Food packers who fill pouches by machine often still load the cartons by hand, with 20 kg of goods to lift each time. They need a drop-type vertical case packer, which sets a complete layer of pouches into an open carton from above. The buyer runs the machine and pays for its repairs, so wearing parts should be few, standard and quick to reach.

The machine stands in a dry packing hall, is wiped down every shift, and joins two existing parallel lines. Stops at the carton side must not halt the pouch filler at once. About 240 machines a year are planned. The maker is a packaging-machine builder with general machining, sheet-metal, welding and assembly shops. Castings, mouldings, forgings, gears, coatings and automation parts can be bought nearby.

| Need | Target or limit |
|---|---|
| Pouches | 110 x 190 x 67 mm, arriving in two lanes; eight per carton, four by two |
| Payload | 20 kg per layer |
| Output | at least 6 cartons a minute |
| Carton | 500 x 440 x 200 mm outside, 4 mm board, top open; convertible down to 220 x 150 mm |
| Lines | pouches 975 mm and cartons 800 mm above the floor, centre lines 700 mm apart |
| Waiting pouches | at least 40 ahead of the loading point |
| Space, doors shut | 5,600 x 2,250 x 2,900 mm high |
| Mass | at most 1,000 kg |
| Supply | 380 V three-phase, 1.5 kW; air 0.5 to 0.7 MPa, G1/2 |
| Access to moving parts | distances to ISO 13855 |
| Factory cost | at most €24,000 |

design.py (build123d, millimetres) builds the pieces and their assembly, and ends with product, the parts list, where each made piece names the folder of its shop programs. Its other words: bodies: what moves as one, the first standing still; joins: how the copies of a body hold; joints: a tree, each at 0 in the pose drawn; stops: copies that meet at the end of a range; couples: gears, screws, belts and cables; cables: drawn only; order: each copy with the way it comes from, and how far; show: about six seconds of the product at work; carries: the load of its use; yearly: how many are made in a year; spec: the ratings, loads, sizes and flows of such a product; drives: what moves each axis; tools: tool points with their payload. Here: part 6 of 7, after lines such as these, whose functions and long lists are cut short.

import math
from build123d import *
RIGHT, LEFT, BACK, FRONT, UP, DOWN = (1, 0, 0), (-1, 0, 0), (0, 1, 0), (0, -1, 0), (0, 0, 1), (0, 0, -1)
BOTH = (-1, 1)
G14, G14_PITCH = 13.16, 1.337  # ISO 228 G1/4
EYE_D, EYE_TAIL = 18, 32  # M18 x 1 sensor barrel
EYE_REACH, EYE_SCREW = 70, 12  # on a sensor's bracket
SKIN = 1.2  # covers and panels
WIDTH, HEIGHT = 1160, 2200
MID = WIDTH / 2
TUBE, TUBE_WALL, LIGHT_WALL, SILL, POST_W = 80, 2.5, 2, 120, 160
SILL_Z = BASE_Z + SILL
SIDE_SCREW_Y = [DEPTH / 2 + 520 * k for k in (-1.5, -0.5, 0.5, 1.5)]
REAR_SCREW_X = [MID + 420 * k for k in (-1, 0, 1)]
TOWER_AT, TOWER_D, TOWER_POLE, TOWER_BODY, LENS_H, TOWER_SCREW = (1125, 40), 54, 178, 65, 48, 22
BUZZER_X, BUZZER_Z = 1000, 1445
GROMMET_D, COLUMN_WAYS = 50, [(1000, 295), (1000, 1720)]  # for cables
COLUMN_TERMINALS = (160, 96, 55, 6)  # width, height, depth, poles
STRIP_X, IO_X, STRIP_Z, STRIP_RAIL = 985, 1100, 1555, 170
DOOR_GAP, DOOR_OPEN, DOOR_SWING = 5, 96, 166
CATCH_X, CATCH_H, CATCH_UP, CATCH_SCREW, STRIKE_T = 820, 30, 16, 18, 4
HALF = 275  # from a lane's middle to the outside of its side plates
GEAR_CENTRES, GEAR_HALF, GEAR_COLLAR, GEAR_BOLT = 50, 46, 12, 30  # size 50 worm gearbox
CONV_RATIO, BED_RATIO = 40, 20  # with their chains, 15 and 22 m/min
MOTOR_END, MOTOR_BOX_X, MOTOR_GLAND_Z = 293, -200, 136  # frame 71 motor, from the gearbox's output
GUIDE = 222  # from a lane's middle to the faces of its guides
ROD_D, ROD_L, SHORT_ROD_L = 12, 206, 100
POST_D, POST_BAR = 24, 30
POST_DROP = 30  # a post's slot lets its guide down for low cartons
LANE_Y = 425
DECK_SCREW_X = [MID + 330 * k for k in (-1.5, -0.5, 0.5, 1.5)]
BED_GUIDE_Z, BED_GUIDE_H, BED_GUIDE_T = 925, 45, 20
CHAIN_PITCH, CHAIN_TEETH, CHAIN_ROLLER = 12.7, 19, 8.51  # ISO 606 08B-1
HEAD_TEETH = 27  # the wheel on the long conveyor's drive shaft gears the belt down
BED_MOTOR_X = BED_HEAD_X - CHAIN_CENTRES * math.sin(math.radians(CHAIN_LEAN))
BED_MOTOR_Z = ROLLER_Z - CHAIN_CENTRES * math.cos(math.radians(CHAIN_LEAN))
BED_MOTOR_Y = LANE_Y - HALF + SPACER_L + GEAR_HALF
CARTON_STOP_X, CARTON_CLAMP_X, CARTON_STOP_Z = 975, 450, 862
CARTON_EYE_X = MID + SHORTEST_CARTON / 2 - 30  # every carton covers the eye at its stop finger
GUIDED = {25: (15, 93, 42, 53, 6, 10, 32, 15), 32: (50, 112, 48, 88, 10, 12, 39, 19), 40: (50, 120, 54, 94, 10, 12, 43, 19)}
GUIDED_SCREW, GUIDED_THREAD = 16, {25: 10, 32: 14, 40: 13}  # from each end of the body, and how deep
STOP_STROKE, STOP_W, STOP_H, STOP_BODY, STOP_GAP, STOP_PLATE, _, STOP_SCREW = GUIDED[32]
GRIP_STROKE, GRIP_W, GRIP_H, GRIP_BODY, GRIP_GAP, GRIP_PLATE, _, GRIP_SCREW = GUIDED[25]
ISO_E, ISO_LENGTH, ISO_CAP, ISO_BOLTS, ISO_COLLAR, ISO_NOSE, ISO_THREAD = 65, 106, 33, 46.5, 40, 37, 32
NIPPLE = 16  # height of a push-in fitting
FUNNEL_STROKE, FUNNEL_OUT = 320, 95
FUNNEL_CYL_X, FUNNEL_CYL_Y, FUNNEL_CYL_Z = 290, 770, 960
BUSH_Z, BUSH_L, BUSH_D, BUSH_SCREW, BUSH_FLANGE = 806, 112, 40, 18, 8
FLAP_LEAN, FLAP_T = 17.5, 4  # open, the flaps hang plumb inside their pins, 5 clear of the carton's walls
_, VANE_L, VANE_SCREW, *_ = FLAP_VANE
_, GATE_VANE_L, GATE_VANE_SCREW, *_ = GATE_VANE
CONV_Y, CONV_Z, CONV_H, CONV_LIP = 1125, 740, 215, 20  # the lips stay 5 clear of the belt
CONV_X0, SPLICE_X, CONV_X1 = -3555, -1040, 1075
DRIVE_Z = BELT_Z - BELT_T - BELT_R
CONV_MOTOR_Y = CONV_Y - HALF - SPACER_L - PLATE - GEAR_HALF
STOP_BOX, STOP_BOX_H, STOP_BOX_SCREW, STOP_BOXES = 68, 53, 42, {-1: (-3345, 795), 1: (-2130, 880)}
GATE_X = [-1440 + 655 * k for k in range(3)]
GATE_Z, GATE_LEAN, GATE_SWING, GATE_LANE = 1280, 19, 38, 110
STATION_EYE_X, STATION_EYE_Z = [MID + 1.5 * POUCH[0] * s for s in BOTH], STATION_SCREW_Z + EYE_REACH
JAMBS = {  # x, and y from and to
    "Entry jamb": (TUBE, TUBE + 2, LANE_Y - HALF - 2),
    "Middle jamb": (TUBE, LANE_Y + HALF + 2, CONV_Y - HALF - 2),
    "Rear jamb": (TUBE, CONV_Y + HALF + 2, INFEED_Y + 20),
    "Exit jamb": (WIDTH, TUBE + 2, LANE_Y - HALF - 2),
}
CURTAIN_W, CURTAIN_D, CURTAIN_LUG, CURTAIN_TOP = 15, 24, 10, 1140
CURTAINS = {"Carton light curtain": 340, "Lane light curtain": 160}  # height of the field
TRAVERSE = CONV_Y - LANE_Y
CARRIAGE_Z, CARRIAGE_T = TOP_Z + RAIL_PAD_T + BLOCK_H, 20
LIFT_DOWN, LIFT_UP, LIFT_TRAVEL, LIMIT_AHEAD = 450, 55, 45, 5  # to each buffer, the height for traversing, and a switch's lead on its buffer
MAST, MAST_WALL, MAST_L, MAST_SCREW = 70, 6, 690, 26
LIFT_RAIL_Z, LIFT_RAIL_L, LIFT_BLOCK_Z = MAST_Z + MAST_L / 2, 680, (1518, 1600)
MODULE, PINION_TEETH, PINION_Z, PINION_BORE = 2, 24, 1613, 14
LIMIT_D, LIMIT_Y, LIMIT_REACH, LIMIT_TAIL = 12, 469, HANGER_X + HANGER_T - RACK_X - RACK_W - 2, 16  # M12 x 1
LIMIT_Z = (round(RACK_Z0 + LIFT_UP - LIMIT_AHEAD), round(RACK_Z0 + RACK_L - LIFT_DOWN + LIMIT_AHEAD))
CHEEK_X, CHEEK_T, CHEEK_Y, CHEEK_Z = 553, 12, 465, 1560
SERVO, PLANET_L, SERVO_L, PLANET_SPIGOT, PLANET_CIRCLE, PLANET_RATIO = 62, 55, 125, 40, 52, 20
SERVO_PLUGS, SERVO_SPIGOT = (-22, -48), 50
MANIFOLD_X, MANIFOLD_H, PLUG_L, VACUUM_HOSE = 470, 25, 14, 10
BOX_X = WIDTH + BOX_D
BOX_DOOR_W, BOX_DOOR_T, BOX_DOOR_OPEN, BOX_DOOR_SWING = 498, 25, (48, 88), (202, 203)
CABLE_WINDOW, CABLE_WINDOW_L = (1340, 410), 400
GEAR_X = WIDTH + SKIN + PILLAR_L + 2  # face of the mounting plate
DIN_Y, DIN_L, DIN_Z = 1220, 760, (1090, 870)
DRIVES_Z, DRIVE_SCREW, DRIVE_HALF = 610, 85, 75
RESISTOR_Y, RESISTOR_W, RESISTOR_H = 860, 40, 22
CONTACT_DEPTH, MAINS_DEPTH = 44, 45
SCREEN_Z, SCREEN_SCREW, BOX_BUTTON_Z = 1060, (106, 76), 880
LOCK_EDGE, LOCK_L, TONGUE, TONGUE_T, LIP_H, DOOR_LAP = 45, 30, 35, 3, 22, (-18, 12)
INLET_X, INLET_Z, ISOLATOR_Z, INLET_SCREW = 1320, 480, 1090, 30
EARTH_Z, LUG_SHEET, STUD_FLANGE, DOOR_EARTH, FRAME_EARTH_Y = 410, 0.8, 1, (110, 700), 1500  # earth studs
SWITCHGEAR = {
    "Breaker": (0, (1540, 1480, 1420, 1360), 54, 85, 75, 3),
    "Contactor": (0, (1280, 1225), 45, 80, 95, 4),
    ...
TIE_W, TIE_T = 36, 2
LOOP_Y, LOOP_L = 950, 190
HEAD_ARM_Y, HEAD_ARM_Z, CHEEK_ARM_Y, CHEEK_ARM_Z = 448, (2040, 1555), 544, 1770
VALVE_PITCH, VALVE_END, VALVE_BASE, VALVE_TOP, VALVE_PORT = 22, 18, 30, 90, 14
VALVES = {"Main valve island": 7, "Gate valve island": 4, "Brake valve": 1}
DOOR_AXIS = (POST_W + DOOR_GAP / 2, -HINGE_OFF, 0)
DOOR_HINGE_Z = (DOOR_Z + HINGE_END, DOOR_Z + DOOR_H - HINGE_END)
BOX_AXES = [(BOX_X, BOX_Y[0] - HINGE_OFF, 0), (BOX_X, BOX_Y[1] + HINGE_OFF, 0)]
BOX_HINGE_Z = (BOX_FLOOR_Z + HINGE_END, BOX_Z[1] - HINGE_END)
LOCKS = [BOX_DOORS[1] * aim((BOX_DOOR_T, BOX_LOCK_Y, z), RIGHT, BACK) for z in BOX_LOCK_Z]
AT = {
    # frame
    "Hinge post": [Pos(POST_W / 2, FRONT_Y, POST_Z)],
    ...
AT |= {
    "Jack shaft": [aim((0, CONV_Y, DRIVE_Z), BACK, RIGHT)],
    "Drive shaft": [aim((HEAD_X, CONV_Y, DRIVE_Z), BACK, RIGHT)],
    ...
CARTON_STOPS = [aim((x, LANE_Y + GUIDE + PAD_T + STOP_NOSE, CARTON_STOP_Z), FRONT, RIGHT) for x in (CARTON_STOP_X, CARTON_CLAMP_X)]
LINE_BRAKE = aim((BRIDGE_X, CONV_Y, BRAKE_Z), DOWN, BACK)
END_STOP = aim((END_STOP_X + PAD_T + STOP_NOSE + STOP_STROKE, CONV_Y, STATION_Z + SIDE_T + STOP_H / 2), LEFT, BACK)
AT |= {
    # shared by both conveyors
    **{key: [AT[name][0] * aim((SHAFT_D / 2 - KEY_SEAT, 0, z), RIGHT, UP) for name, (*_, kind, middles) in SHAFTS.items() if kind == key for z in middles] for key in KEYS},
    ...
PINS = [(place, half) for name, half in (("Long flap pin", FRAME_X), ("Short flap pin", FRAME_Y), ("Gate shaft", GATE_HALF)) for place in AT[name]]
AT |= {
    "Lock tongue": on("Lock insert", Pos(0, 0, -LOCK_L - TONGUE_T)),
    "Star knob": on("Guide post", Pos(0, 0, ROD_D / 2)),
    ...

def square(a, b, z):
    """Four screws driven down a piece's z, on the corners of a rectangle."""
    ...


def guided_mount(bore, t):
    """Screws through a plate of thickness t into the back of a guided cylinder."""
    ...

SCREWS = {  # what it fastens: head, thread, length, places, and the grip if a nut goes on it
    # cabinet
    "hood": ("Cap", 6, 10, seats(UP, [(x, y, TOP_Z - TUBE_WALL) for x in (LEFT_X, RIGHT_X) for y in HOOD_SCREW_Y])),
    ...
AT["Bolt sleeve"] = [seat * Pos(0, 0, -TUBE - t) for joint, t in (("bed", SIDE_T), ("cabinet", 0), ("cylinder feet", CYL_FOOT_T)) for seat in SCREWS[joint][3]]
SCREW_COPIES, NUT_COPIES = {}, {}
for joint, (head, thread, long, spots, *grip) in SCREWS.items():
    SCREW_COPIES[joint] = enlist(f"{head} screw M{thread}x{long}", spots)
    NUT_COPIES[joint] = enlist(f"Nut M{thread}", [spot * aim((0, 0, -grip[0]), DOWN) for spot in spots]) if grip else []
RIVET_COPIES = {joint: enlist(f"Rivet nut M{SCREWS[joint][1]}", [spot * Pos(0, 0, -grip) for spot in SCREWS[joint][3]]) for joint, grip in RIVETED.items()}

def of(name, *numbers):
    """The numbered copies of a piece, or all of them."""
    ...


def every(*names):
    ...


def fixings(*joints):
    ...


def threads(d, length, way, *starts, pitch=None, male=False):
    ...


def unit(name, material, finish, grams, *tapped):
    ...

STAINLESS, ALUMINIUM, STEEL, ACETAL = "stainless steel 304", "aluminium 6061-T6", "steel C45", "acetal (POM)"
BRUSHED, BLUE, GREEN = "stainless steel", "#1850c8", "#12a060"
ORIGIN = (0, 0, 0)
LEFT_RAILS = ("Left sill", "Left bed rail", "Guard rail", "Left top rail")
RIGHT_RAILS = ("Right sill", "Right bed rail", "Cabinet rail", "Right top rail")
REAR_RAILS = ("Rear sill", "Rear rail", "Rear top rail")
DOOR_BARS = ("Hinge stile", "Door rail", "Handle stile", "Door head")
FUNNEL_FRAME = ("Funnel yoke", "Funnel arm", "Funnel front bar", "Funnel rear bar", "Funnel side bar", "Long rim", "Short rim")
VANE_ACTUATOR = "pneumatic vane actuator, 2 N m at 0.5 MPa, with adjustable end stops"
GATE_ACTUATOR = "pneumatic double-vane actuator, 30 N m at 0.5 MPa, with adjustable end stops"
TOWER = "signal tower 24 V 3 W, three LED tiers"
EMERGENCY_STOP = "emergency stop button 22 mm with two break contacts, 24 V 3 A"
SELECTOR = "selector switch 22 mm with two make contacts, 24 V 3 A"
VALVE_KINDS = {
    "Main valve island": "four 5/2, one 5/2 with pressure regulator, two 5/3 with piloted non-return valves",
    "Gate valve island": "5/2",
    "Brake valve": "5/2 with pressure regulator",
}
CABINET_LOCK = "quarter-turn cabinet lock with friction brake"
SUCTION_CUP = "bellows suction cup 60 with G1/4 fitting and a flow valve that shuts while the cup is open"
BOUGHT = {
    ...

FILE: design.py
    **{
        f"{name} {part}": unit(f"guided air cylinder {bore} x {stroke} with two reed switches", *rest)
        for name, bore, (stroke, _, _, _, gap, plate, _, half), grams in (("Brake", 40, GUIDED[40], (1500, 1050)), ("Stop", 32, GUIDED[32], (1200, 900)), ("Grip", 25, GUIDED[25], (540, 430)))
        for part, *rest in (
            ("cylinder", ALUMINIUM, "aluminium", grams[0], threads(6, GUIDED_THREAD[bore], FRONT, *guided_mount(bore, 0))),
            ("slide", STEEL, "chrome", grams[1], threads(6, plate, UP, (-half, 0, gap), (half, 0, gap))),
        )
    },
    "Vane actuator": unit(VANE_ACTUATOR, ALUMINIUM, "aluminium", 150),
    "Vane hub": unit(VANE_ACTUATOR, STEEL, "steel", 120),
    "Gate actuator": unit(GATE_ACTUATOR, ALUMINIUM, "aluminium", 1150),
    "Gate vane hub": unit(GATE_ACTUATOR, STEEL, "steel", 400),
    "Brake lining": unit("self-adhesive rubber pad 160 x 70 x 3", "rubber NBR", "black rubber", 42),
    "Suction cup": unit(SUCTION_CUP, "rubber NBR", "black rubber", 28),
    "Cup fitting": unit(SUCTION_CUP, ALUMINIUM, "aluminium", 9, threads(G14, 9.5, UP, ORIGIN, pitch=G14_PITCH, male=True)),
    "Push in fitting": unit("push-in fitting G1/4 for tube 6", "brass C360", "brass", 24, threads(G14, 9, DOWN, ORIGIN, pitch=G14_PITCH, male=True)),
    "Vacuum manifold": unit("push-in manifold, two ports 10, four ports 6", ALUMINIUM, "aluminium", 95),
    "Blanking plug": unit("blanking plug for a push-in port 10", "PBT-GF30", "black plastic", 3),
    **{name: unit(f"valve island, {count} solenoid valves, 24 V 2 W each, with multipole plug: {VALVE_KINDS[name]}", ALUMINIUM, "dark grey plastic", 250 + 170 * count) for name, count in VALVES.items()},
    "Ejector": unit("multi-stage vacuum ejector, -60 kPa, with solenoid valves 24 V 2 W for suction and blow-off, non-return valve and vacuum switch", ALUMINIUM, "aluminium", 620),
    "Air service unit": unit(
        "air service unit G1/2: lockable valve, filter regulator, gauge, soft-start and dump valve 24 V 3 W", "aluminium A380", "grey paint", 1350, threads(20.96, 14, RIGHT, (-90, 0, 38), pitch=1.814)
    ),
    # electrics
    "Tower base": unit(TOWER, "ABS", "white plastic", 260),
    **{f"{colour} lens": unit(TOWER, "PC", f"{tint} plastic", 45) for colour, tint in (("Green", "#1fa848"), ("Amber", "#f0b818"), ("Red", "#e02818"))},
    "Photo eye": unit("photoelectric sensor M18 with background suppression, 24 V, PNP", "brass C360", "chrome", 45, threads(EYE_D, 19, UP, ORIGIN, pitch=1, male=True)),
    "Limit switch": unit("inductive sensor M12, long barrel, range 4, 24 V, PNP", "brass C360", "black paint", 40, threads(LIMIT_D, LIMIT_REACH, UP, ORIGIN, pitch=1, male=True)),
    **{name: unit(f"safety light curtain, type 4, resolution 14, field {high}, with fixed blanking, 24 V 2 W, sender or receiver", "aluminium 6063-T6", "yellow paint", 0.6 * high) for name, high in CURTAINS.items()},
    "Stop box": unit("enclosure with two break contacts 24 V 3 A for an emergency stop button", "PC", "yellow plastic", 130, threads(22, 16, DOWN, (0, 0, STOP_BOX_H), pitch=1)),
    "Sensor box": unit("sensor distribution box 24 V, four M12 sockets of two signals", "PBT-GF30", "grey plastic", 190),
    "Legend plate": unit("legend plate for 22 mm operators", "ABS", "white plastic", 2),
    "Stop button": unit(EMERGENCY_STOP, "PA6", "#d81818 plastic", 40, threads(22, 16, DOWN, ORIGIN, pitch=1, male=True)),
    "Selector switch": unit(SELECTOR, "PA6", "black plastic", 25, threads(22, 16, DOWN, ORIGIN, pitch=1, male=True)),
    **{name: unit(sold, "PA6", "dark grey plastic", 35, threads(22, 15, DOWN, ORIGIN, pitch=1)) for name, sold in (("Stop contacts", EMERGENCY_STOP), ("Selector contacts", SELECTOR))},
    "Buzzer": unit("panel buzzer 24 V 0.5 W", "ABS", "black plastic", 45, threads(22, 20, DOWN, ORIGIN, pitch=1, male=True)),
    "Ring nut": unit("panel nut M22 x 1", "PA6", "black plastic", 2, threads(22, 6, DOWN, ORIGIN, pitch=1)),
    "Cabinet lock": unit(CABINET_LOCK, "zinc", "chrome", 50, threads(22, 26, DOWN, ORIGIN, pitch=1, male=True)),
    "Lock insert": unit(CABINET_LOCK, "zinc", "chrome", 30, threads(6, 13.8, DOWN, (0, 0, 11 - LOCK_L))),
    "Lock tongue": unit(f"tongue {TONGUE} for cabinet lock", "steel DC01", "zinc steel", 22),
    "Top hat rail": unit(f"top-hat rail EN 60715 35 x 7.5, {DIN_L} long", "galvanised steel DX51D", "zinc steel", 280),
    "Short top hat rail": unit(f"top-hat rail EN 60715 35 x 7.5, {STRIP_RAIL} long", "galvanised steel DX51D", "zinc steel", 63),
    "Column terminals": unit("rail terminal block, six ways of six tiers, 24 V 10 A", "PA6", "#c08c48 plastic", 420),
    "Breaker": unit("circuit breaker, three poles, 400 V 10 A", "PA6 V0", "white plastic", 350),
    "Contactor": unit("contactor 400 V 9 A, coil 24 V 4 W", "PA6 V0", "dark grey plastic", 480),
    "Safety relay": unit("configurable safety relay 24 V 4 W, ten two-channel inputs, with gating", "PA6 V0", "yellow plastic", 290),
    "Power supply": unit("rail power supply 220 V to 24 V 5 A 120 W, short-circuit proof", "aluminium 5052-H32", "aluminium", 600),
    "Controller": unit("PLC 24 V 12 W, 48 inputs, 24 transistor outputs, pulse output, RS-485", "ABS V0", "dark grey plastic", 700),
    "Terminal row": unit("row of 32 rail terminals 400 V 24 A, with earth terminals", "PA6 V0", "grey plastic", 420),
    "Frequency drive": unit("frequency inverter 380 V 0.4 kW 1.5 A", "ABS V0", "dark grey plastic", 1100),
    "Servo drive": unit("servo drive 220 V 400 W, 2.8 A, 8.4 A peak, with 24 V control supply, limit inputs, safe torque off, braking chopper and brake output", "ABS V0", "black plastic", 1000),
    "Braking resistor": unit("aluminium-housed braking resistor 100 ohm 100 W, with thermal cut-out", "aluminium 6063-T6", "aluminium", 280),
    "Touchscreen": unit("touch panel 7 inch, 24 V 6 W", "ABS", "black plastic", 600, threads(4, 8, UP, *square(*SCREEN_SCREW, 0))),
    "Earth stud": unit("earthing weld stud M6x12 with flange 13", STAINLESS, BRUSHED, 3, threads(6, 12 - STUD_FLANGE, UP, (0, 0, STUD_FLANGE), male=True)),
    "Lock washer": unit("toothed lock washer DIN 6798 A 6.4", STAINLESS, BRUSHED, 0.4),
    "Earth lug": unit("ring terminal M6 for the earth wires", "copper", "zinc steel", 2),
    "Window grommet": unit(f"rubber grommet, oval {CABLE_WINDOW_L} x {GROMMET_D}", "rubber EPDM", "black rubber", 50),
    **{name: unit(f"rubber grommet {GROMMET_D} for a wall of {wall}", "rubber EPDM", "black rubber", 6) for name, wall in (("Column grommet", TUBE_WALL), ("Panel grommet", SKIN))},
    "Mains inlet": unit("appliance inlet IEC 60309, 400 V 16 A, five poles", "PA6 V0", "red plastic", 170),
    "Isolator": unit("mains isolator switch 400 V 20 A, lockable", "PA6 V0", "red plastic", 190),
}
STANDARD = {"Cap": "ISO4762", "Button": "ISO7380", "Countersunk": "ISO10642", "Set": "ISO4026"}
BOUGHT |= {
    f"{head} screw M{d}x{long}": unit(f"flanged button head screw ISO 7380-2 M{d}x{long}, with nylon patch", STAINLESS, BRUSHED, d - 2, threads(d, long, DOWN, ORIGIN, male=True))
    for head, d, long, *_ in SCREWS.values()
    if head == "Flanged"
}
FASTENERS = {f"{head} screw M{d}x{long}": f"{STANDARD[head]} M{d}x{long}" for head, d, long, *_ in SCREWS.values() if head in STANDARD}
FASTENERS |= {f"Nut M{d}": f"ISO10511 M{d}" for _, d, _, _, *grip in SCREWS.values() if grip}

# ---- What moves as one
FLAP_NAMES = ("front flap", "rear flap", "left flap", "right flap")
GATE_NAMES = ("first gate", "second gate", "third gate")
STOP_NAMES = ("carton stop", "carton clamp", "end stop")
LOCK_NAMES = ("lower lock", "upper lock")
CUP_NAMES = ("left cups", "right cups")
FLAP_PINS, FLAP_PLATES = every("Long flap pin", "Short flap pin"), every("Long flap", "Short flap")
STOP_PADS = [("Stop finger-1", "stop finger"), ("Clamp pad-1", "clamp pad"), ("Wide pad-2", "end pad")]
BED_POSTS = [("front posts", 15, SCREW_COPIES["bed posts"][:2]), ("rear posts", 17, SCREW_COPIES["bed posts"][4:6])]  # the first post of each pair, and its screws


def share(joint, k, count):
    """The screws of a fastening that belong to the k-th of so many equal units."""
    size = len(SCREW_COPIES[joint]) // count
    return SCREW_COPIES[joint][k * size : (k + 1) * size]


def earth_point(k):
    return [f"{name}-{k}" for name in ("Earth stud", "Lock washer", "Earth lug", "Earth nut")]


def cups(*numbers):
    return [copy for name in ("Suction cup", "Cup fitting", "Push in fitting") for copy in of(name, *numbers)]


BODIES = {
    "frame": ["Hinge post-1"],
    "jack shaft": ["Jack shaft-1", "Conveyor worm wheel-1", "Chain sprocket-3", *of("Long key", 10, 11), *of("Bearing ring", 9, 10), *fixings("jack grubs", "jack sprocket", "drive wheel grub")],
    "drive shaft": ["Drive shaft-1", "Head sprocket-1", *of("Long key")[:5], *of("Belt sprocket")[:4], *of("Bearing ring", 1, 2), *fixings("drive grubs", "drive sprockets", "head sprocket")],
    "tail shaft": ["Tail shaft-1", *of("Long key")[5:9], *of("Belt sprocket")[4:], *of("Bearing ring", 3, 4), *fixings("tail grubs", "tail sprockets")],
    "conveyor rotor": ["Conveyor rotor-1"],
    "motor shaft": ["Motor shaft-1", "Bed worm wheel-1", "Chain sprocket-1", *of("Key", 2, 3), *fixings("motor sprocket", "bed wheel grub")],
    "bed roller": ["Roller shaft-1", "Roller tube-1", "Chain sprocket-2", "Key-1", *of("Roller disc", 1, 2), *of("Bearing ring", 5, 6), *fixings("roller sprocket", "roller grubs")],
    "bed idler": ["Idler shaft-1", "Roller tube-2", *of("Roller disc", 3, 4), *of("Bearing ring", 7, 8), *fixings("idler grubs")],
    "bed rotor": ["Bed rotor-1"],
    "carriage": [
        *every("Rail block", "Carriage plate", "Carriage lug", "Traverse piston", "Hanger plate", "Hanger cheek", "Hanger back", "Planetary case", "Servo motor"),
        *("Rod nut-3", "Hose arm-3", *every("Rod coupling", "Rod lock nut", "Cable arm", "Lift stop", "Lift bumper", "Limit switch"), *fixings("hose arms")[4:]),
        *fixings("cable arm", "carriage", "lug", "hanger", "cheek", "hanger back", "lift blocks", "gearbox", "servo", "lift stop", "lift bumpers"),
    ],
    "pinion": [*every("Pinion", "Planetary output", "Pinion washer"), *fixings("pinion")],
    "servo rotor": every("Servo rotor", "Planetary input"),
    "head": [
        *every("Lift column", "Lift rail", "Lift rack", "Head plate", "Fixed cup bar", "Grip cylinder", "Vacuum manifold", "Blanking plug", "Column cap"),
        *(*of("Hose arm", 1, 2), *fixings("hose arms")[:4], *fixings("column cap")),
        *(*cups(3, 4, 5, 6), *fixings("lift rail", "rack", "head plate", "grip cylinders", "fixed bars", "manifolds")),
    ],
    **{name: [f"Grip slide-{k + 1}", f"Sliding cup bar-{k + 1}", *cups(6 * k + 1, 6 * k + 2), *share("sliding bars", k, 2)] for k, name in enumerate(CUP_NAMES)},
    "funnel": [*every(*FUNNEL_FRAME, "Funnel rod", "Funnel piston", "Rod aligner", "Pin bush", "Vane actuator"), *of("Rod nut", 1, 2), *fixings("funnel rod", "aligners", "flap actuators")],
    **{name: [FLAP_PINS[k], FLAP_PLATES[k], f"Vane hub-{k + 1}", *share("flaps", k, 4), *share("flap pins", k, 4)] for k, name in enumerate(FLAP_NAMES)},
    **{
        name: [f"Gate shaft-{k + 1}", f"Gate vane hub-{k + 1}", *[f"{piece}-{2 * k + j}" for piece in ("Gate hub", "Spring pin", "Gate paddle") for j in (1, 2)]]
        + [screw for joint in ("gate shafts", "paddles") for screw in share(joint, k, 3)]
        for k, name in enumerate(GATE_NAMES)
    },
    **{name: [*of("Guide post", k, k + 1), *of("Star knob", k, k + 1)] for name, k, _ in BED_POSTS},
    "front guide": ["Front carton guide-1", *of("Guide rod", 1, 2), *fixings("front guide", "front rod ends")],
    "rear guide": [
        *("Rear carton guide-1", "Eye bracket-1", "Photo eye-1", *of("Guide rod", 3, 4), *of("Stop bracket"), *of("Stop cylinder", 1, 2)),
        *fixings("rear guide", "rear rod ends", "stop brackets", "carton stops", "carton eye"),
    ],
    "line brake": ["Brake slide-1", "Wide pad-1", *of("Brake lining"), *fixings("brake pad")],
    **{name: [f"Stop slide-{k + 1}", pad_copy, *fixings(joint)] for k, (name, (pad_copy, joint)) in enumerate(zip(STOP_NAMES, STOP_PADS))},
    "guard door": [*every(*DOOR_BARS, "Door pane", "Door handle", "Strike"), *of("Left socket leaf", 1, 2), *fixings("pane", "handle", "strike")],
    "front cabinet door": ["Front cabinet door-1", "Door dog-1", "Door seal-1", *of("Left socket leaf", 3, 4), *earth_point(2)],
    "rear cabinet door": [
        *every("Rear cabinet door", "Door lap", "Lap seal", "Right socket leaf", "Touchscreen", "Cabinet lock"),
        *("Door dog-2", "Door seal-2", "Stop button-2", "Stop contacts-2", *of("Ring nut", 2, 3), *earth_point(3), *fixings("screen")),
    ],
    **{name: [f"Lock insert-{k + 1}", f"Lock tongue-{k + 1}", *share("lock", k, 2)] for k, name in enumerate(LOCK_NAMES)},
}


# ---- Joins
def joined(kind, these, those):
    """Each of these copies to each of those."""
    return [[a, b, kind] for a in these for b in those]


def paired(kind, these, those):
    """These copies to those, in their order; several of these may share one of those."""
    return [[a, those[k * len(those) // len(these)], kind] for k, a in enumerate(these)]


def welded(name, *others):
    return joined("weld", of(name), every(*others))


def side_plate(place):
    """The long conveyor's side plate at this place."""
    x, y, _ = place.position
    return f"{'Front' if y < CONV_Y else 'Rear'} {'tail' if x < SPLICE_X else 'drive'} side-1"


BED_SIDES = every("Bed front side", "Bed rear side")
RIVET_SEATS = {
    "left guard": every("Guard rail", "Left top rail") * len(SIDE_SCREW_Y),
    "rear guard": every("Rear rail", "Rear top rail") * len(REAR_SCREW_X),
    "hatch": of("Column back"),
    "pane": every("Hinge stile", "Handle stile"),
    "strike": every("Door rail", "Door head"),
    "door switch": every("Front rail", "Front band"),
    "service unit": ["Rear post-2"],
    "braces": ["Left sill-1", "Rear post-1"],
    "Gate valve island": of("Station plate"),
    "Brake valve": of("Valve plate"),
    "deck": BED_SIDES * len(DECK_SCREW_X),
    "bed posts": BED_SIDES,
    "divider": of("Divider hanger"),
    "door bumpers": of("Hinge post"),
    **{name: every(*(LEFT_RAILS if x < MID else RIGHT_RAILS)[1:3]) for name, (x, *_) in JAMBS.items()},
    **dict.fromkeys(("top hat rail", "drives"), of("Mounting plate")),
    **dict.fromkeys(("Main valve island", "ejector"), of("Cross member")),
    **{joint: list(map(side_plate, SCREWS[joint][3])) for joint in ("posts", "bridge posts", "bridge", "uprights", "rack arms", "front shelf", "station eyes", "station plate", "drive guard", "tail cover", "stop boxes")},
}
RIVETS = [join for joint, sheets in RIVET_SEATS.items() for join in paired("crimp", RIVET_COPIES[joint], sheets)]
JOINS = [  # welds are TIG, but for the earth studs; panels are stitched
    *RIVETS,
    # portal frame
    *welded("Hinge post", "Post foot plate", "Front rail", "Front band", *LEFT_RAILS),
    *welded("Control column", "Column foot plate", "Column back", "Front rail", "Front band"),
    *welded("Column back", "Column foot plate", *RIGHT_RAILS),
    *paired("weld", of("Rear post"), of("Rear foot plate")),
    *paired("weld", every(*LEFT_RAILS, *RIGHT_RAILS), of("Rear post")),
    *welded("Rear post", *REAR_RAILS),
    *welded("Top beam", "Front band", "Rear top rail"),
    *joined("weld", of("Cylinder tie"), ["Top beam-2", "Right top rail-1"]),
    *welded("Cross member", "Left sill", "Right sill"),
    *paired("weld", of("Bolt sleeve")[:4], every("Left bed rail", "Right bed rail")),
    *paired("weld", of("Bolt sleeve")[4:8], every("Right bed rail", "Cabinet rail") * 2),
    *paired("weld", of("Bolt sleeve")[8:], every("Cylinder tie", "Rear top rail")),
    *paired("weld", of("Rail pad"), of("Top beam")),
    *joined("weld", of("Buffer foot"), ["Top beam-2"]),
    ["Buffer foot-1", "Front band-1", "weld"],  # the beam's seam is ground flush under it
    *paired("weld", of("Buffer plate"), of("Buffer foot")),
    *welded("Anchor lug", "Left bed rail"),
    *paired("weld", of("Saddle"), every("Left bed rail", "Right bed rail")),
    *welded("Floor panel", "Front rail", "Left sill", "Right sill", "Rear sill"),
    *welded("Left low panel", *LEFT_RAILS[:2]),
    *welded("Right low panel", *RIGHT_RAILS[:2]),
    *welded("Left filler panel", *LEFT_RAILS[1:3]),
    *welded("Right filler panel", *RIGHT_RAILS[1:3]),
    *welded("Right top panel", *RIGHT_RAILS[2:]),
    *welded("Rear panel", *REAR_RAILS[:2]),
    *welded("Hood", "Hood side"),
    *paired("press", of("Clinch nut"), of("Hood side")),
    # doors and the electrical cabinet
    *joined("weld", every("Hinge stile", "Handle stile"), every("Door rail", "Door head")),
    *paired("weld", of("Left pin leaf"), every("Hinge post", "Cabinet shell")),
    *paired("weld", of("Left socket leaf"), every("Hinge stile", "Front cabinet door")),
    *welded("Cabinet shell", "Cabinet end", "Right pin leaf"),
    *welded("Rear cabinet door", "Right socket leaf", "Door lap"),
    *paired("weld", of("Door dog"), every("Front cabinet door", "Rear cabinet door")),
    *paired("glue", of("Door seal"), every("Front cabinet door", "Rear cabinet door")),
    ["Lap seal-1", "Rear cabinet door-1", "glue"],
    *paired("weld", of("Cabinet lip"), of("Cabinet end")),
    ["Relief bridge-1", "Cabinet end-1", "weld"],
    *welded("Cable riser", *RIGHT_RAILS[1:]),
    *welded("Loop hanger", "Right top rail"),
    *paired("weld", of("Earth stud"), every("Cabinet shell", "Front cabinet door", "Rear cabinet door", "Right sill")),
    # Each device has a sprung clip, which is drawn as a fixed lip
    *[[copy, f"Top hat rail-{row + 1}", "snap"] for name, (row, *_) in SWITCHGEAR.items() for copy in of(name)],
    ["Column terminals-1", "Short top hat rail-1", "snap"],
    # conveyors
    *paired("weld", of("Roller disc"), of("Roller tube")),
    *paired("weld", of("Roller disc"), every("Roller shaft", "Idler shaft")),
    *paired("weld", of("Take up block"), every("Front tail side", "Rear tail side", "Bed front side", "Bed rear side")),
    *welded("Stop table", "Guide shelf"),
    *paired("weld", of("Lane guide"), of("Guide shelf")),
    *paired("weld", of("Lead in guide"), of("Guide shelf")),
    *paired("press", of("Spring pin"), of("Gate shaft")),
    *joined("glue", of("Brake lining"), ["Wide pad-1"]),
    *paired("press", of("Gate bush")[::2], of("Gate upright")),
    *paired("press", of("Gate bush")[1::2], of("Gate drive upright")),
    ["Open carton-1", "Product belt-1", "rests"],
    # stand and blank rack
    *paired("weld", of("Leg"), of("Leg head")),
    *paired("weld", of("Leg"), of("Leg tie")),
    *paired("weld", of("Long brace"), of("Leg tie", 1, 2)),
    *paired("weld", of("Long brace"), of("Leg tie", 2, 3)),
    *joined("weld", of("End brace"), ["Leg tie-1", "End plate-1", *of("Shelf tie")]),
    *joined("weld", of("Tail tie"), ["Leg-6", "Rear tail brace-1"]),
    *welded("Rear middle brace", "Rack leg", "Shelf tie"),
    *paired("weld", every("Rear tail brace", "Rear end brace"), of("Rack leg")),
    *paired("weld", of("End plate", 2, 3, 4), every("Rear end brace", "Rack arm")),
    *paired("weld", of("Rack arm"), of("Rack leg")),
    *welded("Bearer", "Rack arm", "Rack shelf"),
    *joined("weld", of("Gusset"), ["Rack leg-2", "Bearer-2"]),
    *paired("weld", of("Rack post"), of("Bearer")),
    *paired("weld", of("Rack post"), of("Rack rail")),
    *paired("weld", of("Tray post"), of("Bearer")),
    *paired("weld", of("Tray post"), of("Tray rail")),
    *paired("weld", of("Tray rail"), of("Rack post", 3, 6)),
    *joined("weld", of("Rack tie", 1, 2), of("Rack rail")),
    *joined("weld", of("Rack tie", 3), of("Tray rail")),
    *joined("weld", of("Rack back"), of("Rack post", 4, 5, 6)),
    # Plugs and inserts grip by ribs, which are drawn as a plain shank
    *paired("press", of("Tube plug")[:4], of("Bearer")),
    *paired("press", of("Tube plug")[4:], every("Shelf tie", "Tail tie", "Rear tail brace")),
    *paired("press", of("Leg insert"), every("Leg", "Rack leg")),
    *joined("rests", of("Spare carton"), of("Shelf tie")),
    # funnel
    *welded("Funnel side bar", "Funnel front bar", "Funnel rear bar"),
    *welded("Funnel arm", "Funnel rear bar", "Funnel yoke"),
    *paired("weld", every("Long rim", "Short rim"), every("Funnel front bar", "Funnel rear bar", "Funnel side bar")),
    *paired("press", of("Pin bush"), [*of("Funnel side bar", 2, 1, 1, 2), *every("Funnel front bar", "Funnel rear bar") * 2]),
    # The push-in port grips by a collet, which is drawn as a plain bore
    ["Blanking plug-1", "Vacuum manifold-2", "press"],
]


# ---- Axes
def axis(name, kind, parent, at, way, limits=None, moves=None, **more):
    joint = {"name": name, "type": kind, "on": parent, "moves": moves or name, "at": list(at), "axis": list(way), **more}
    return joint | ({"range": list(limits)} if limits else {})


def along(place):
    return place.position, place.z_axis.direction


def drive(joint, fixed, moving, rated, peak, speed, **more):
    return {"joint": joint, "by": [fixed, moving], "rated": rated, "peak": peak, "speed": speed, **more}


GUIDE_OUT = HALF - GUIDE - BED_GUIDE_T
GUIDE_IN = ROD_L - GUIDE_OUT - POST_D
FLAPS_OPEN = dict.fromkeys(FLAP_NAMES, FLAP_LEAN)
LOCK_PAIRS = [list(pair) for pair in zip(of("Cabinet lock"), of("Lock insert"))]
# The feet, the take-ups and the long conveyor's guides are set once and locked, and stand here without joints
JOINTS = [
    axis("conveyor", "hinge", "frame", *along(AT["Jack shaft"][0]), moves="jack shaft"),
    axis("drive shaft", "hinge", "frame", *along(AT["Drive shaft"][0])),
    axis("tail shaft", "hinge", "frame", *along(AT["Tail shaft"][0])),
    axis("conveyor rotor", "hinge", "frame", (0, CONV_MOTOR_Y, DRIVE_Z + GEAR_CENTRES), RIGHT),
    axis("carton bed", "hinge", "frame", *along(AT["Motor shaft"][0]), moves="motor shaft"),
    axis("bed roller", "hinge", "frame", *along(AT["Roller shaft"][0])),
    axis("bed idler", "hinge", "frame", *along(AT["Idler shaft"][0])),
    axis("bed rotor", "hinge", "frame", (BED_MOTOR_X, BED_MOTOR_Y, BED_MOTOR_Z + GEAR_CENTRES), RIGHT),
    axis("traverse", "slide", "frame", (MID, LANE_Y, CARRIAGE_Z), BACK, (0, TRAVERSE), "carriage"),
    axis("lift", "slide", "carriage", (MID + MAST / 2, LANE_Y, LIFT_BLOCK_Z[0]), UP, (-LIFT_DOWN, LIFT_UP), "head", after=FLAPS_OPEN),
    axis("pinion", "hinge", "carriage", *along(AT["Pinion"][0])),
    axis("servo rotor", "hinge", "carriage", *along(AT["Servo rotor"][0])),
    *[axis(name, "slide", "head", *along(place), (0, GRIP_STROKE)) for name, place in zip(CUP_NAMES, AT["Grip slide"])],
    axis("funnel", "slide", "frame", (MID, FUNNEL_CYL_Y, BUSH_Z), UP, (-FUNNEL_OUT, FUNNEL_STROKE - FUNNEL_OUT)),
    *[axis(name, "hinge", "funnel", pin.position, way, (0, FLAP_LEAN)) for name, (pin, _), way in zip(FLAP_NAMES, PINS, (LEFT, RIGHT, BACK, FRONT))],
    *[axis(name, "hinge", "frame", *along(place), (GATE_LEAN - GATE_SWING, GATE_LEAN)) for name, place in zip(GATE_NAMES, AT["Gate shaft"])],
    *[axis(name, "slide", "frame", AT["Guide post"][k - 1].position, UP, (-POST_DROP, 0), holds_by=[screws[0], f"Guide post-{k}"]) for name, k, screws in BED_POSTS],
    axis("front guide", "slide", "front posts", AT["Guide rod"][0].position, BACK, (-GUIDE_OUT, GUIDE_IN), holds_by=["Star knob-15", "Guide rod-1"]),
    axis("rear guide", "slide", "rear posts", AT["Guide rod"][2].position, FRONT, (-GUIDE_OUT, GUIDE_IN), holds_by=["Star knob-17", "Guide rod-3"]),
    *[axis(name, "slide", "rear guide", *along(place), (0, STOP_STROKE)) for name, place in zip(STOP_NAMES, CARTON_STOPS)],
    axis("line brake", "slide", "frame", *along(LINE_BRAKE), (0, STOP_STROKE)),
    axis("end stop", "slide", "frame", *along(END_STOP), (-STOP_STROKE, 0)),
    axis("guard door", "hinge", "frame", (*DOOR_AXIS[:2], DOOR_HINGE_Z[0]), UP, (DOOR_OPEN - DOOR_SWING, DOOR_OPEN), holds_by="hand", lifts_off=True),
    axis("front cabinet door", "hinge", "frame", (*BOX_AXES[0][:2], BOX_HINGE_Z[0]), UP, (BOX_DOOR_OPEN[0] - BOX_DOOR_SWING[0], BOX_DOOR_OPEN[0]), holds_by="hand", lifts_off=True),
    axis("rear cabinet door", "hinge", "frame", (*BOX_AXES[1][:2], BOX_HINGE_Z[0]), DOWN, (BOX_DOOR_OPEN[1] - BOX_DOOR_SWING[1], BOX_DOOR_OPEN[1]), holds_by="hand", lifts_off=True),
    *[axis(name, "hinge", "rear cabinet door", *along(LOCKS[k]), (90 * k - 90, 90 * k), holds_by=LOCK_PAIRS[k]) for k, name in enumerate(LOCK_NAMES)],
]

# Air drives are rated at 0.5 MPa and peak at 0.7 MPa, on the side of the piston that carries the load.
DRIVES = [
    drive("conveyor", "Conveyor motor-1", "Conveyor rotor-1", 70, 105, 205),
    drive("carton bed", "Bed motor-1", "Bed rotor-1", 40, 60, 410),
    drive("traverse", "Traverse cylinder-1", "Traverse piston-1", 825, 1150, 500),
    drive("lift", "Servo motor-1", "Servo rotor-1", 990, 2500, 375, brake=True),
    drive("funnel", "Funnel cylinder-1", "Funnel piston-1", 1960, 2740, 300),  # for both cylinders, which share a valve
    *[drive(name, f"Grip cylinder-{k}", f"Grip slide-{k}", 190, 265, 200) for k, name in enumerate(CUP_NAMES, 1)],
    *[drive(name, f"Vane actuator-{k}", f"Vane hub-{k}", 2, 2.8, 180) for k, name in enumerate(FLAP_NAMES, 1)],
    *[drive(name, f"Gate actuator-{k}", f"Gate vane hub-{k}", 30, 42, 180) for k, name in enumerate(GATE_NAMES, 1)],  # five rows on the running belt ask 6 N m, and 18 if its rollers stick
    drive("line brake", "Brake cylinder-1", "Brake slide-1", 625, 880, 200),
    *[drive(name, f"Stop cylinder-{k}", f"Stop slide-{k}", 400, 560, 200) for k, name in enumerate(STOP_NAMES, 1)],
]
RANGES = {joint["name"]: joint.get("range") for joint in JOINTS}
STOPS = [
    *[{"joint": d["joint"], "at": end, "between": d["by"]} for d in DRIVES if "cylinder" in d["by"][0] for end in RANGES[d["joint"]]],
    {"joint": "lift", "at": LIFT_UP, "between": ["Head plate-1", "Lift bumper-1"]},
    {"joint": "lift", "at": -LIFT_DOWN, "between": ["Column cap-1", "Lift bumper-2"]},
    *[{"joint": name, "at": end, "between": [f"Guide post-{k}", copy]} for name, k, screws in BED_POSTS for end, copy in zip(RANGES[name], screws)],
    {"joint": "front guide", "at": -GUIDE_OUT, "between": ["Front carton guide-1", "Guide post-15"]},
    {"joint": "front guide", "at": GUIDE_IN, "between": [SCREW_COPIES["front rod ends"][0], "Guide post-15"]},
    {"joint": "rear guide", "at": -GUIDE_OUT, "between": ["Rear carton guide-1", "Guide post-17"]},
    {"joint": "rear guide", "at": GUIDE_IN, "between": [SCREW_COPIES["rear rod ends"][0], "Guide post-17"]},
    {"joint": "guard door", "at": DOOR_OPEN, "between": ["Strike-1", "Door switch-1"]},
    {"joint": "guard door", "at": DOOR_OPEN - DOOR_SWING, "between": ["Door rail-1", "Door bumper-1"]},
    {"joint": "front cabinet door", "at": BOX_DOOR_OPEN[0], "between": ["Front cabinet door-1", "Cabinet shell-1"]},
    {"joint": "rear cabinet door", "at": BOX_DOOR_OPEN[1], "between": ["Rear cabinet door-1", "Cabinet shell-1"]},
    *[{"joint": name, "at": end, "between": pair} for name, pair in zip(LOCK_NAMES, LOCK_PAIRS) for end in RANGES[name]],
]
COUPLES = [
    {"follows": "conveyor rotor", "drive": "conveyor", "ratio": CONV_RATIO, "between": ["Conveyor rotor-1", "Conveyor worm wheel-1"], "unit": True},
    {"follows": "drive shaft", "drive": "conveyor", "ratio": CHAIN_TEETH / HEAD_TEETH, "between": ["Head sprocket-1", "Chain sprocket-3"], "belt": "Conveyor chain-1"},
    *[{"follows": "tail shaft", "drive": "drive shaft", "between": of("Belt sprocket", k + 4, k), "belt": "Product belt-1"} for k in (1, 2, 3, 4)],
    {"follows": "bed rotor", "drive": "carton bed", "ratio": BED_RATIO, "between": ["Bed rotor-1", "Bed worm wheel-1"], "unit": True},
    {"follows": "bed roller", "drive": "carton bed", "between": ["Chain sprocket-2", "Chain sprocket-1"], "belt": "Chain-1"},
    {"follows": "bed idler", "drive": "bed roller", "between": ["Roller tube-2", "Roller tube-1"], "belt": "Carton belt-1"},
    {"follows": "pinion", "drive": "lift", "ratio": -360 / (math.pi * MODULE * PINION_TEETH), "between": ["Pinion-1", "Lift rack-1"]},
    {"follows": "servo rotor", "drive": "pinion", "ratio": PLANET_RATIO, "between": ["Planetary input-1", "Planetary output-1"], "unit": True},
]


# They are tied to the slotted strips, the frame and the side plates; the ties are left out
# A lead of several cores ends on one terminal, and tubes that branch at a push-in Y start at one port
PLACE = {copy: place for name, places in AT.items() for copy, place in zip(of(name), places)}
BODY = {copy: body for body, members in BODIES.items() for copy in members}
BLACK, GREY, AIR, EARTH = "black rubber", "grey plastic", f"{BLUE} plastic", "#9cc020 plastic"


def port(copy, point, way):
    """Where a lead leaves a copy, given in the piece's own coordinates: body, point and direction."""
    start = (PLACE[copy] * Pos(point)).position
    return BODY.get(copy, "frame"), start, (PLACE[copy] * Pos(Vector(point) + way)).position - start


def run(d, start, *corners):
    """The points of a lead that is tied along one body, from a port round the corners to another port or to a last point."""
    body, point, way = start
    *corners, last = corners
    stub = 3.3 * d
    last_body, tail = (last[0], [last[1] + last[2] * stub, last[1]]) if isinstance(tuple(last)[0], str) else (body, [Vector(last)])
    line = [point, point + way * stub, *map(Vector, corners), *tail]
    line = [line[0], *(b for a, b, c in zip(line, line[1:], line[2:]) if (b - a).get_angle(c - b) > 1), line[-1]]
    points = [[body, line[0], way]]
    for k, (a, b, c) in enumerate(zip(line, line[1:], line[2:])):
        room = min((b - a).length * (0.98 if k == 0 else 0.49), (c - b).length * (0.98 if k == len(line) - 3 else 0.49))
        reach = min(room, 6 * d * math.tan(math.radians((b - a).get_angle(c - b) / 2)))
        points += [[body, b + leg.normalized() * s * reach, leg.normalized()] for s, leg in zip(BOTH, (b - a, c - b))]
    return [*points, [last_body, line[-1], (line[-1] - line[-2]).normalized()]]


def cable(d, finish, *runs):
    """Between two runs the cable hangs in a free loop."""
    return {"d": d, "finish": finish, "through": [[body, [round(c, 2) for c in p], [round(c, 4) for c in way]] for points in runs for body, p, way in run(d, *points)]}


def lead(d, finish, *points):
    return cable(d, finish, points)


def tie(body, point, way):
    """Where a free loop is tied to a body again."""
    return body, Vector(point), Vector(way)


def beside(offset, *points):
    return [Vector(point) + offset for point in points]


def terminal(copy, pole, row):
    """A screw terminal of a device on a top-hat rail; row 1 is the upper, -1 the lower."""
    name = copy.rsplit("-", 1)[0]
    wide, high, deep, poles = SWITCHGEAR[name][2:] if name in SWITCHGEAR else COLUMN_TERMINALS
    return port(copy, ((pole - (poles - 1) / 2) * wide / poles, row * (high / 2 - 8), deep - 16), UP)


def drive_plug(copy, x, row):
    return port(copy, (x, row * DRIVE_HALF, 90), (0, row, 0))


def wire(d, finish, a, b, layer):
    """A link in the electrical cabinet, in one of the layers before the switchgear."""
    x = GEAR_X + 135 + 7 * layer
    (_, y0, z0), (_, y1, z1) = [point + way * 3.3 * d for _, point, way in (a, b)]
    return lead(d, finish, a, (x, y0, z0), (x, y1, z1), b)


def field(start, d=5, z=420):
    """From a terminal down and through the cabinet's window into the machine's base."""
    _, y, top = start[1] + start[2] * 3.3 * d
    return start, (BOX_X - 22, y, top), (BOX_X - 22, y, z), (WIDTH - 130, y, z)


def signal(pole):
    return field(terminal("Terminal row-1", pole, -1))


def motor_lead(copy, x):
    start = drive_plug(copy, x, -1)
    return start, (start[1].X, start[1].Y, 398), (WIDTH - 95, start[1].Y, 398)


def valve(island, station, side):
    return port(f"{island}-1", ((station - (VALVES[island] - 1) / 2) * VALVE_PITCH, side * VALVE_PORT, VALVE_TOP), UP)


def island_end(island, end, side):
    return port(f"{island}-1", (end * (VALVES[island] * VALVE_PITCH / 2 + VALVE_END + NIPPLE), side * VALVE_PORT, VALVE_BASE / 2), (end, 0, 0))


def main_valve(station, side, z):
    start = valve("Main valve island", station, side)
    return start, (start[1].X, start[1].Y, z)


def iso_port(copy, stroke, side):
    return port(copy, (0, ISO_E / 2 + NIPPLE, -ISO_CAP / 2 if side < 0 else ISO_CAP / 2 - ISO_LENGTH - stroke), BACK)


def iso_switches(copy, stroke):
    return port(copy, (ISO_E / 2, 12, ISO_CAP + 20 - ISO_LENGTH - stroke), RIGHT)


def guided_port(copy, bore, side):
    _, wide, _, long, *_ = GUIDED[bore]
    return port(copy, (wide / 2 + NIPPLE, 0, -12 if side < 0 else 12 - long), RIGHT)


def guided_switches(copy, bore):
    _, _, high, long, *_ = GUIDED[bore]
    return port(copy, (6, 4 - high / 2, -long), DOWN)


def vane_port(k, side):
    return port(f"Vane actuator-{k}", (0, side * VANE_SCREW, VANE_L + NIPPLE), UP)


def gate_port(k, side):
    return port(f"Gate actuator-{k}", (0, side * GATE_VANE_SCREW, GATE_VANE_L + NIPPLE), UP)


def eye_plug(k):
    return port(f"Photo eye-{k}", (0, 0, -EYE_TAIL), DOWN)


def curtain_plug(copy):
    """At the lower end of a light curtain's stick."""
    high = CURTAINS[copy.rsplit("-", 1)[0]]
    return port(copy, ((15 - high / 2) * PLACE[copy].x_axis.direction.Z, 0, CURTAIN_D), UP)


def limit_plug(k):
    return port(f"Limit switch-{k}", (0, 0, -LIMIT_TAIL), DOWN)


def stop_gland(k):
    return port(f"Stop box-{k}", (0, -STOP_BOX / 2 - 12, STOP_BOX_H / 2), FRONT)


def socket(k, number):
    return port(f"Sensor box-{k}", (30 * number - 45, 0, 36), UP)


def contact(copy):
    return port(copy, (7, 12, -CONTACT_DEPTH), DOWN)


def mains(copy, y):
    return port(copy, (0, y, -MAINS_DEPTH), DOWN)


def to_carriage(a, b, before, after):
    """Up the riser, and in a loop from its hanger to the carriage's arm; a and b are the lead's place in the bundle."""
    fixed = [(1058 + a, 826 + b, 480), (1058 + a, 826 + b, 1712 + a), (1058 + a, LOOP_Y + a, 1712 + a), (975 + b, LOOP_Y + a, 1712 + a), (975 + b, LOOP_Y + a, 1672)]
    return (*before, *fixed), (tie("carriage", (745 + b, 600 + a, 1672), UP), (745 + b, 600 + a, 1712 + b), *after)


def to_head(d, x, a, b, before, after):
    """On from the carriage to the hose arm on its cheek, in a rolling loop to the arm at the column's top, and down the column."""
    off = TIE_T + d / 2 + (VACUUM_HOSE if d < VACUUM_HOSE else 0)  # the thin ones ride on the vacuum hose
    fixed, moving = CHEEK_ARM_Y - off, HEAD_ARM_Y - off
    on_carriage = [(x, 600 + a, 1712 + b), (x, fixed, 1712 + b), (x, fixed, CHEEK_ARM_Z + TIE_W / 2)]
    return *to_carriage(a, b, before, on_carriage), (tie("head", (x, moving, HEAD_ARM_Z[0] + TIE_W / 2), DOWN), (x, moving, HEAD_ARM_Z[1] - 25), *after)


def along_conveyor(k, x):
    """From the base out through the rear jamb and along the conveyor's rear side, as far as x."""
    return *beside(Vector(6, 0, 6) * k, (125, 1455, 420), (125, 1455, 700), (-100, 1455, 700), (-200, 1406, 774)), (x, 1406, 774 + 6 * k)


def to_rear_guide(k, before, to, after):
    """Up behind the bed, in a loop under the funnel's yoke that follows the rear guide, and along its back as far as x = to."""
    x = 690 + 7 * k
    return (*before, (x, 832, 500), (x, 832, 750)), (tie("rear guide", (x, 682 + 5 * k, 925), DOWN), (x, 682 + 5 * k, 903), (to, 682 + 5 * k, 903), *after)


CONTROL_WIRING = [
    lead(11, BLACK, mains("Mains inlet-1", 10), mains("Isolator-1", -14)),
    lead(8, BLACK, mains("Isolator-1", 14), (INLET_X, 1600, 1185), (INLET_X, 1540, 1185), (INLET_X, 1540, 1124.5), terminal("Breaker-1", 1, 1)),
    lead(4, EARTH, mains("Mains inlet-1", -14), (1270, 1662, 440), (1270, 1713.6, EARTH_Z), port("Earth lug-1", (22, 0, 3.4), RIGHT)),
    lead(4, EARTH, terminal("Terminal row-1", 31, -1), (1255, 1560, EARTH_Z), (1255, 1713.6, EARTH_Z), port("Earth lug-1", (22, 0, 3.4), RIGHT)),
    lead(4, EARTH, *signal(13), (WIDTH - 130, FRAME_EARTH_Y, SILL_Z + 5.2), port("Earth lug-4", (22, 0, 3.4), RIGHT)),
    *[
        cable(4, EARTH, (start, (1330, start[1].Y, 770), (1330, y, 770), (1360, y, 770)), (port(lug, (70, 0, 45), DOWN), port(lug, (70, 0, 3.4), DOWN)[1], port(lug, (22, 0, 3.4), RIGHT)))
        for start, y, lug in ((terminal("Terminal row-1", 11, -1), 790, "Earth lug-2"), (terminal("Terminal row-1", 12, -1), 1650, "Earth lug-3"))
    ],
    wire(8, BLACK, terminal("Breaker-1", 1, -1), terminal("Contactor-1", 2, 1), 0),
    wire(8, BLACK, terminal("Contactor-1", 2, -1), terminal("Contactor-2", 2, 1), 0),
    wire(8, BLACK, terminal("Contactor-2", 2, -1), terminal("Breaker-2", 1, 1), 1),
    wire(7, BLACK, terminal("Contactor-2", 3, -1), terminal("Breaker-3", 1, 1), 2),
    wire(8, BLACK, terminal("Breaker-2", 2, -1), drive_plug("Frequency drive-1", 15, 1), 1),
    wire(8, BLACK, terminal("Breaker-2", 0, -1), drive_plug("Frequency drive-2", 15, 1), 1),
    wire(7, BLACK, terminal("Breaker-3", 1, -1), drive_plug("Servo drive-1", 12, 1), 1),
    wire(7, BLACK, terminal("Breaker-1", 2, -1), terminal("Breaker-4", 1, 1), 3),
    wire(7, BLACK, terminal("Breaker-4", 1, -1), terminal("Power supply-1", 2, -1), 3),
    wire(5, GREY, terminal("Power supply-1", 2, 1), terminal("Terminal row-1", 0, 1), 4),
    wire(5, GREY, terminal("Power supply-1", 0, 1), terminal("Controller-1", 2, 1), 0),
    wire(5, GREY, terminal("Power supply-1", 1, 1), drive_plug("Servo drive-1", 0, 1), 6),
    wire(8, GREY, terminal("Controller-1", 16, 1), terminal("Terminal row-1", 8, 1), 2),
    wire(8, GREY, terminal("Terminal row-1", 14, 1), terminal("Safety relay-1", 1, -1), 0),
    *[wire(4, GREY, terminal("Safety relay-1", k, 1), terminal(f"Contactor-{k}", 0, 1), 4 - k) for k in (1, 2)],
    wire(4, GREY, terminal("Safety relay-1", 0, -1), drive_plug("Servo drive-1", -20, 1), 5),
    lead(7, BLACK, drive_plug("Servo drive-1", -20, -1), port("Braking resistor-1", (12, -DRIVE_HALF, RESISTOR_H / 2), FRONT)),
    *[wire(5, GREY, terminal("Controller-1", 18 - 3 * k, -1), drive_plug(copy, -12, 1), k + 2) for k, copy in enumerate(every("Frequency drive", "Servo drive"))],
    *[
        cable(5, GREY, (start, (1392, start[1].Y, start[1].Z), (1392, 1560, z), (1392, 1600, z)), (tie("rear cabinet door", (1560, 1700, z), RIGHT), (1600, 1690, z), end))
        for start, z, end in ((terminal("Controller-1", 10, 1), 990, port("Touchscreen-1", (0, -45, -32), DOWN)), (terminal("Safety relay-1", 2, -1), 940, contact("Stop contacts-2")))
    ],
]
COLUMN_WIRING = [
    lead(8, BLACK, *field(terminal("Terminal row-1", 0, -1), 8), (1030, 1200, 142), (1000, 260, 142), (1000, 160, 295), (1000, 14, 295), (1025, 14, 450), (1025, 14, 1440), terminal("Column terminals-1", 0, -1)),
    lead(4, GREY, contact("Selector contacts-1"), (925, 60, 1420), (925, 28, 1470), terminal("Column terminals-1", 1, 1)),
    lead(4, GREY, contact("Stop contacts-1"), (1050, 60, 1420), (1050, 28, 1470), terminal("Column terminals-1", 1, -1)),
    lead(4, GREY, port("Buzzer-1", (0, 0, -40), DOWN), (945, 53, BUZZER_Z), (945, 28, 1460), terminal("Column terminals-1", 0, 1)),
    lead(6, GREY, port("Tower base-1", (0, 0, TOWER_POLE), DOWN), (*TOWER_AT, 2100), (1025, 21, 1900), terminal("Column terminals-1", 5, -1)),
    lead(5, GREY, socket(1, 1), terminal("Column terminals-1", 3, -1)),
    lead(4, BLACK, port("Door switch-1", (0, 26, 15), BACK), (CATCH_X, 110, 260), (985, 110, 285), (985, 30, 285), (1130, 30, 450), (1130, 30, 1480), socket(1, 0)),
    lead(4, BLACK, port("Door switch-2", (0, 26, 15), BACK), (CATCH_X, 110, 1680), (1000, 110, 1720), (1000, 30, 1720), (IO_X, 30, 1670), socket(1, 3)),
]
PENDANT_END = (1110, -20, 1092)
PENDANT = [
    lead(12, BLACK, terminal("Column terminals-1", 2, -1), (1025, -45, 1510), (1120, -40, 1450), (1140, -20, 1274), PENDANT_END),
    *[
        lead(3, f"{colour} plastic", tie("frame", PENDANT_END, (-0.16, 0, -0.99)), *points)
        for colour, *points in (
            ("#d03030", (1090, -22, 980), (1060, -18, 900), (1075, -14, 850)),
            ("#e070a0", (1075, -26, 1020), (1050, -24, 930), (1045, -20, 865)),
            ("#d8c820", (1060, -28, 1045), (1010, -26, 1020)),
            ("#d8c820", (1080, -30, 1040), (1058, -30, 985)),
            ("#4060b0", (1095, -16, 960), (1110, -14, 880), (1170, -12, 845)),
            ("#905030", (1150, -18, 1055), (1205, -16, 1035)),
        )
    ],
]
FIELD_WIRING = [
    lead(9, BLACK, *motor_lead("Frequency drive-1", 0), (1000, 829, 398), (120, 829, 398), (120, 829, 712), (-40, 829, 712), (-130, 829, 762), (-260, 829, 762), (-260, 829, 1009), (-260, CONV_MOTOR_Y, 1009), port("Conveyor motor-1", (MOTOR_BOX_X - NIPPLE, 0, MOTOR_GLAND_Z), LEFT)),
    lead(9, BLACK, *motor_lead("Frequency drive-2", 0), (1065, 400, 398), (720, 400, 398), (720, 400, BED_MOTOR_Z + MOTOR_GLAND_Z), (720, BED_MOTOR_Y, BED_MOTOR_Z + MOTOR_GLAND_Z), port("Bed motor-1", (MOTOR_BOX_X - NIPPLE, 0, MOTOR_GLAND_Z), LEFT)),
    *[
        cable(d, BLACK, *to_carriage(a, -10, (*motor_lead("Servo drive-1", x), (1058 + a, 816, 398)), [(CHEEK_X - PLANET_L + z, 600 + a, 1702), port("Servo motor-1", (0, SERVO / 2 + NIPPLE, z), BACK)]))
        for d, a, x, z in ((9, -5, 10, SERVO_PLUGS[0]), (7, 5, -10, SERVO_PLUGS[1]))
    ],
    lead(8, BLACK, *field(terminal("Terminal row-1", 2, -1), 8), (800, 900, 340), (800, 674, 340), island_end("Main valve island", 1, 1)),
    lead(8, BLACK, *field(terminal("Terminal row-1", 30, -1), 8), (120, 1493, 420), (120, 1493, 1085), (120, 1387, 1085), (186, 1387, 1085), island_end("Gate valve island", -1, 1)),
    lead(5, BLACK, *signal(21), (906, 1800, 296), (906, 1930, 296), port("Air service unit-1", (80, 45, 38), RIGHT)),
    lead(5, BLACK, *signal(3), (1000, 1200, 142), (250, 700, 142), (250, 600, 210), port("Ejector-1", (-95, -48, 20), LEFT)),
    lead(6, BLACK, *signal(20), *along_conveyor(0, -1715), (-1715, 1406, 1375), (-1715, CONV_Y - 170, 1375), port("Sensor box-2", (64, 0, 25), RIGHT)),
    *[lead(4, BLACK, *signal(20 - k), *along_conveyor(k, x + 36), (x + 36, 1406, 1390), (x - EYE_REACH, 1330, 1390), eye_plug(2 * k + 3)) for k, x in enumerate(GATE_X) if k],
    *[lead(4, BLACK, eye_plug(k), eye_plug(k + 1)) for k in (2, 4, 6, 12)],
    lead(4, BLACK, eye_plug(2), (-1700, 1000, 1405), socket(2, 3)),
    lead(4, BLACK, eye_plug(12), socket(2, 0)),
    lead(4, BLACK, guided_switches("Brake cylinder-1", 40), (-1908, 1010, 1300), (-1725, 1010, 1300), (-1725, 1010, 1400), socket(2, 2)),
    lead(5, BLACK, *signal(22), *along_conveyor(3, -2050), (STOP_BOXES[1][0], 1426.5, 792), stop_gland(2)),
    lead(5, BLACK, stop_gland(2), (STOP_BOXES[1][0], 1426.5, 770), (-2200, 1404, 770), (-3280, 1404, 770), (STOP_BOXES[-1][0], 1410, 722), (STOP_BOXES[-1][0], 823.5, 722), stop_gland(1)),
    lead(4, BLACK, island_end("Brake valve", 1, 1), (-1950, 827, 1364), (-1840, 900, 1400), socket(2, 1)),
    *[lead(4, BLACK, *signal(16 + k), (x, 1470, 420), (x, 1470, STATION_EYE_Z), eye_plug(10 + k)) for k, x in enumerate(STATION_EYE_X)],
    *[lead(4, BLACK, *signal(23 + k), (x, 819, 420), tie("frame", (x, 819, STATION_EYE_Z - 6), DOWN)) for k, x in enumerate(STATION_EYE_X)],  # to angled plugs
    lead(4, BLACK, *signal(14), (1068, 1452, 420), (1068, 1452, 1030), (1068, 1131, 1030), guided_switches("Stop cylinder-3", 32)),
    lead(4, BLACK, *signal(25), (86, 1400, 420), (86, 1400, 548), (86, 100, 548), (135, 95, 600), (135, 95, 815), (135, 140.5, 815), curtain_plug("Carton light curtain-1")),
    lead(4, BLACK, *signal(26), (92, 1405, 420), (92, 1405, 548), (92, 800, 548), (135, 760, 600), (135, 760, 815), (135, 709.5, 815), curtain_plug("Carton light curtain-2")),
    lead(4, BLACK, *signal(27), (98, 1410, 420), (98, 1410, 548), (98, 830, 548), (135, 790, 600), (135, 790, 995), (135, 840.5, 995), curtain_plug("Lane light curtain-1")),
    lead(4, BLACK, *signal(28), (160, 1478, 420), (160, 1478, 995), (160, 1409.5, 995), curtain_plug("Lane light curtain-2")),
    lead(4, BLACK, *signal(9), (1030, 1150, 340), (1110, 1100, 340), (1110, 88, 340), (1066, 88, 400), (1066, 88, 660), (1110, 88, 700), (1110, 88, 815), (1110, 140.5, 815), curtain_plug("Carton light curtain-3")),
    lead(4, BLACK, *signal(10), (1025, 1145, 345), (1104, 1095, 345), (1104, 770, 345), (1070, 770, 480), (1070, 770, 660), (1118, 770, 700), (1118, 770, 815), (1118, 731.5, 815), curtain_plug("Carton light curtain-4")),
    cable(4, BLACK, *to_carriage(12, -1, (*signal(1), (1070, 825, 420)), [(700, 612, 1711), (700, 612, LIMIT_Z[1]), (700, LIMIT_Y, LIMIT_Z[1]), limit_plug(2)])),
    lead(4, BLACK, limit_plug(2), limit_plug(1)),
    lead(4, BLACK, *signal(4), (858, 830, 420), (858, 830, 560), iso_switches("Funnel cylinder-2", FUNNEL_STROKE)),
    lead(4, BLACK, *signal(15), (1074, 1778, 420), (1074, 1778, 1879), iso_switches("Traverse cylinder-1", TRAVERSE)),
    cable(4, BLACK, *to_rear_guide(6, (*signal(5), (732, 832, 420)), CARTON_EYE_X, [eye_plug(1)])),
    *[
        cable(3, BLACK, *to_rear_guide(4 + k, (*signal(6 + k), (718 + 7 * k, 832, 420)), x + 70, [(x + 70, 733, CARTON_STOP_Z), port(f"Stop cylinder-{k + 1}", (STOP_W / 2, 0, -STOP_BODY / 2), RIGHT)]))
        for k, x in enumerate((CARTON_STOP_X, CARTON_CLAMP_X))
    ],
    cable(3, BLACK, *to_head(3, 528, 12, 8, (*signal(8), (1070, 834, 420)), [(514, 349, 1450), (514, 349, 1358), (514, 419, 1358), guided_switches("Grip cylinder-1", 25)])),
    lead(3, BLACK, guided_switches("Grip cylinder-1", 25), guided_switches("Grip cylinder-2", 25)),
]
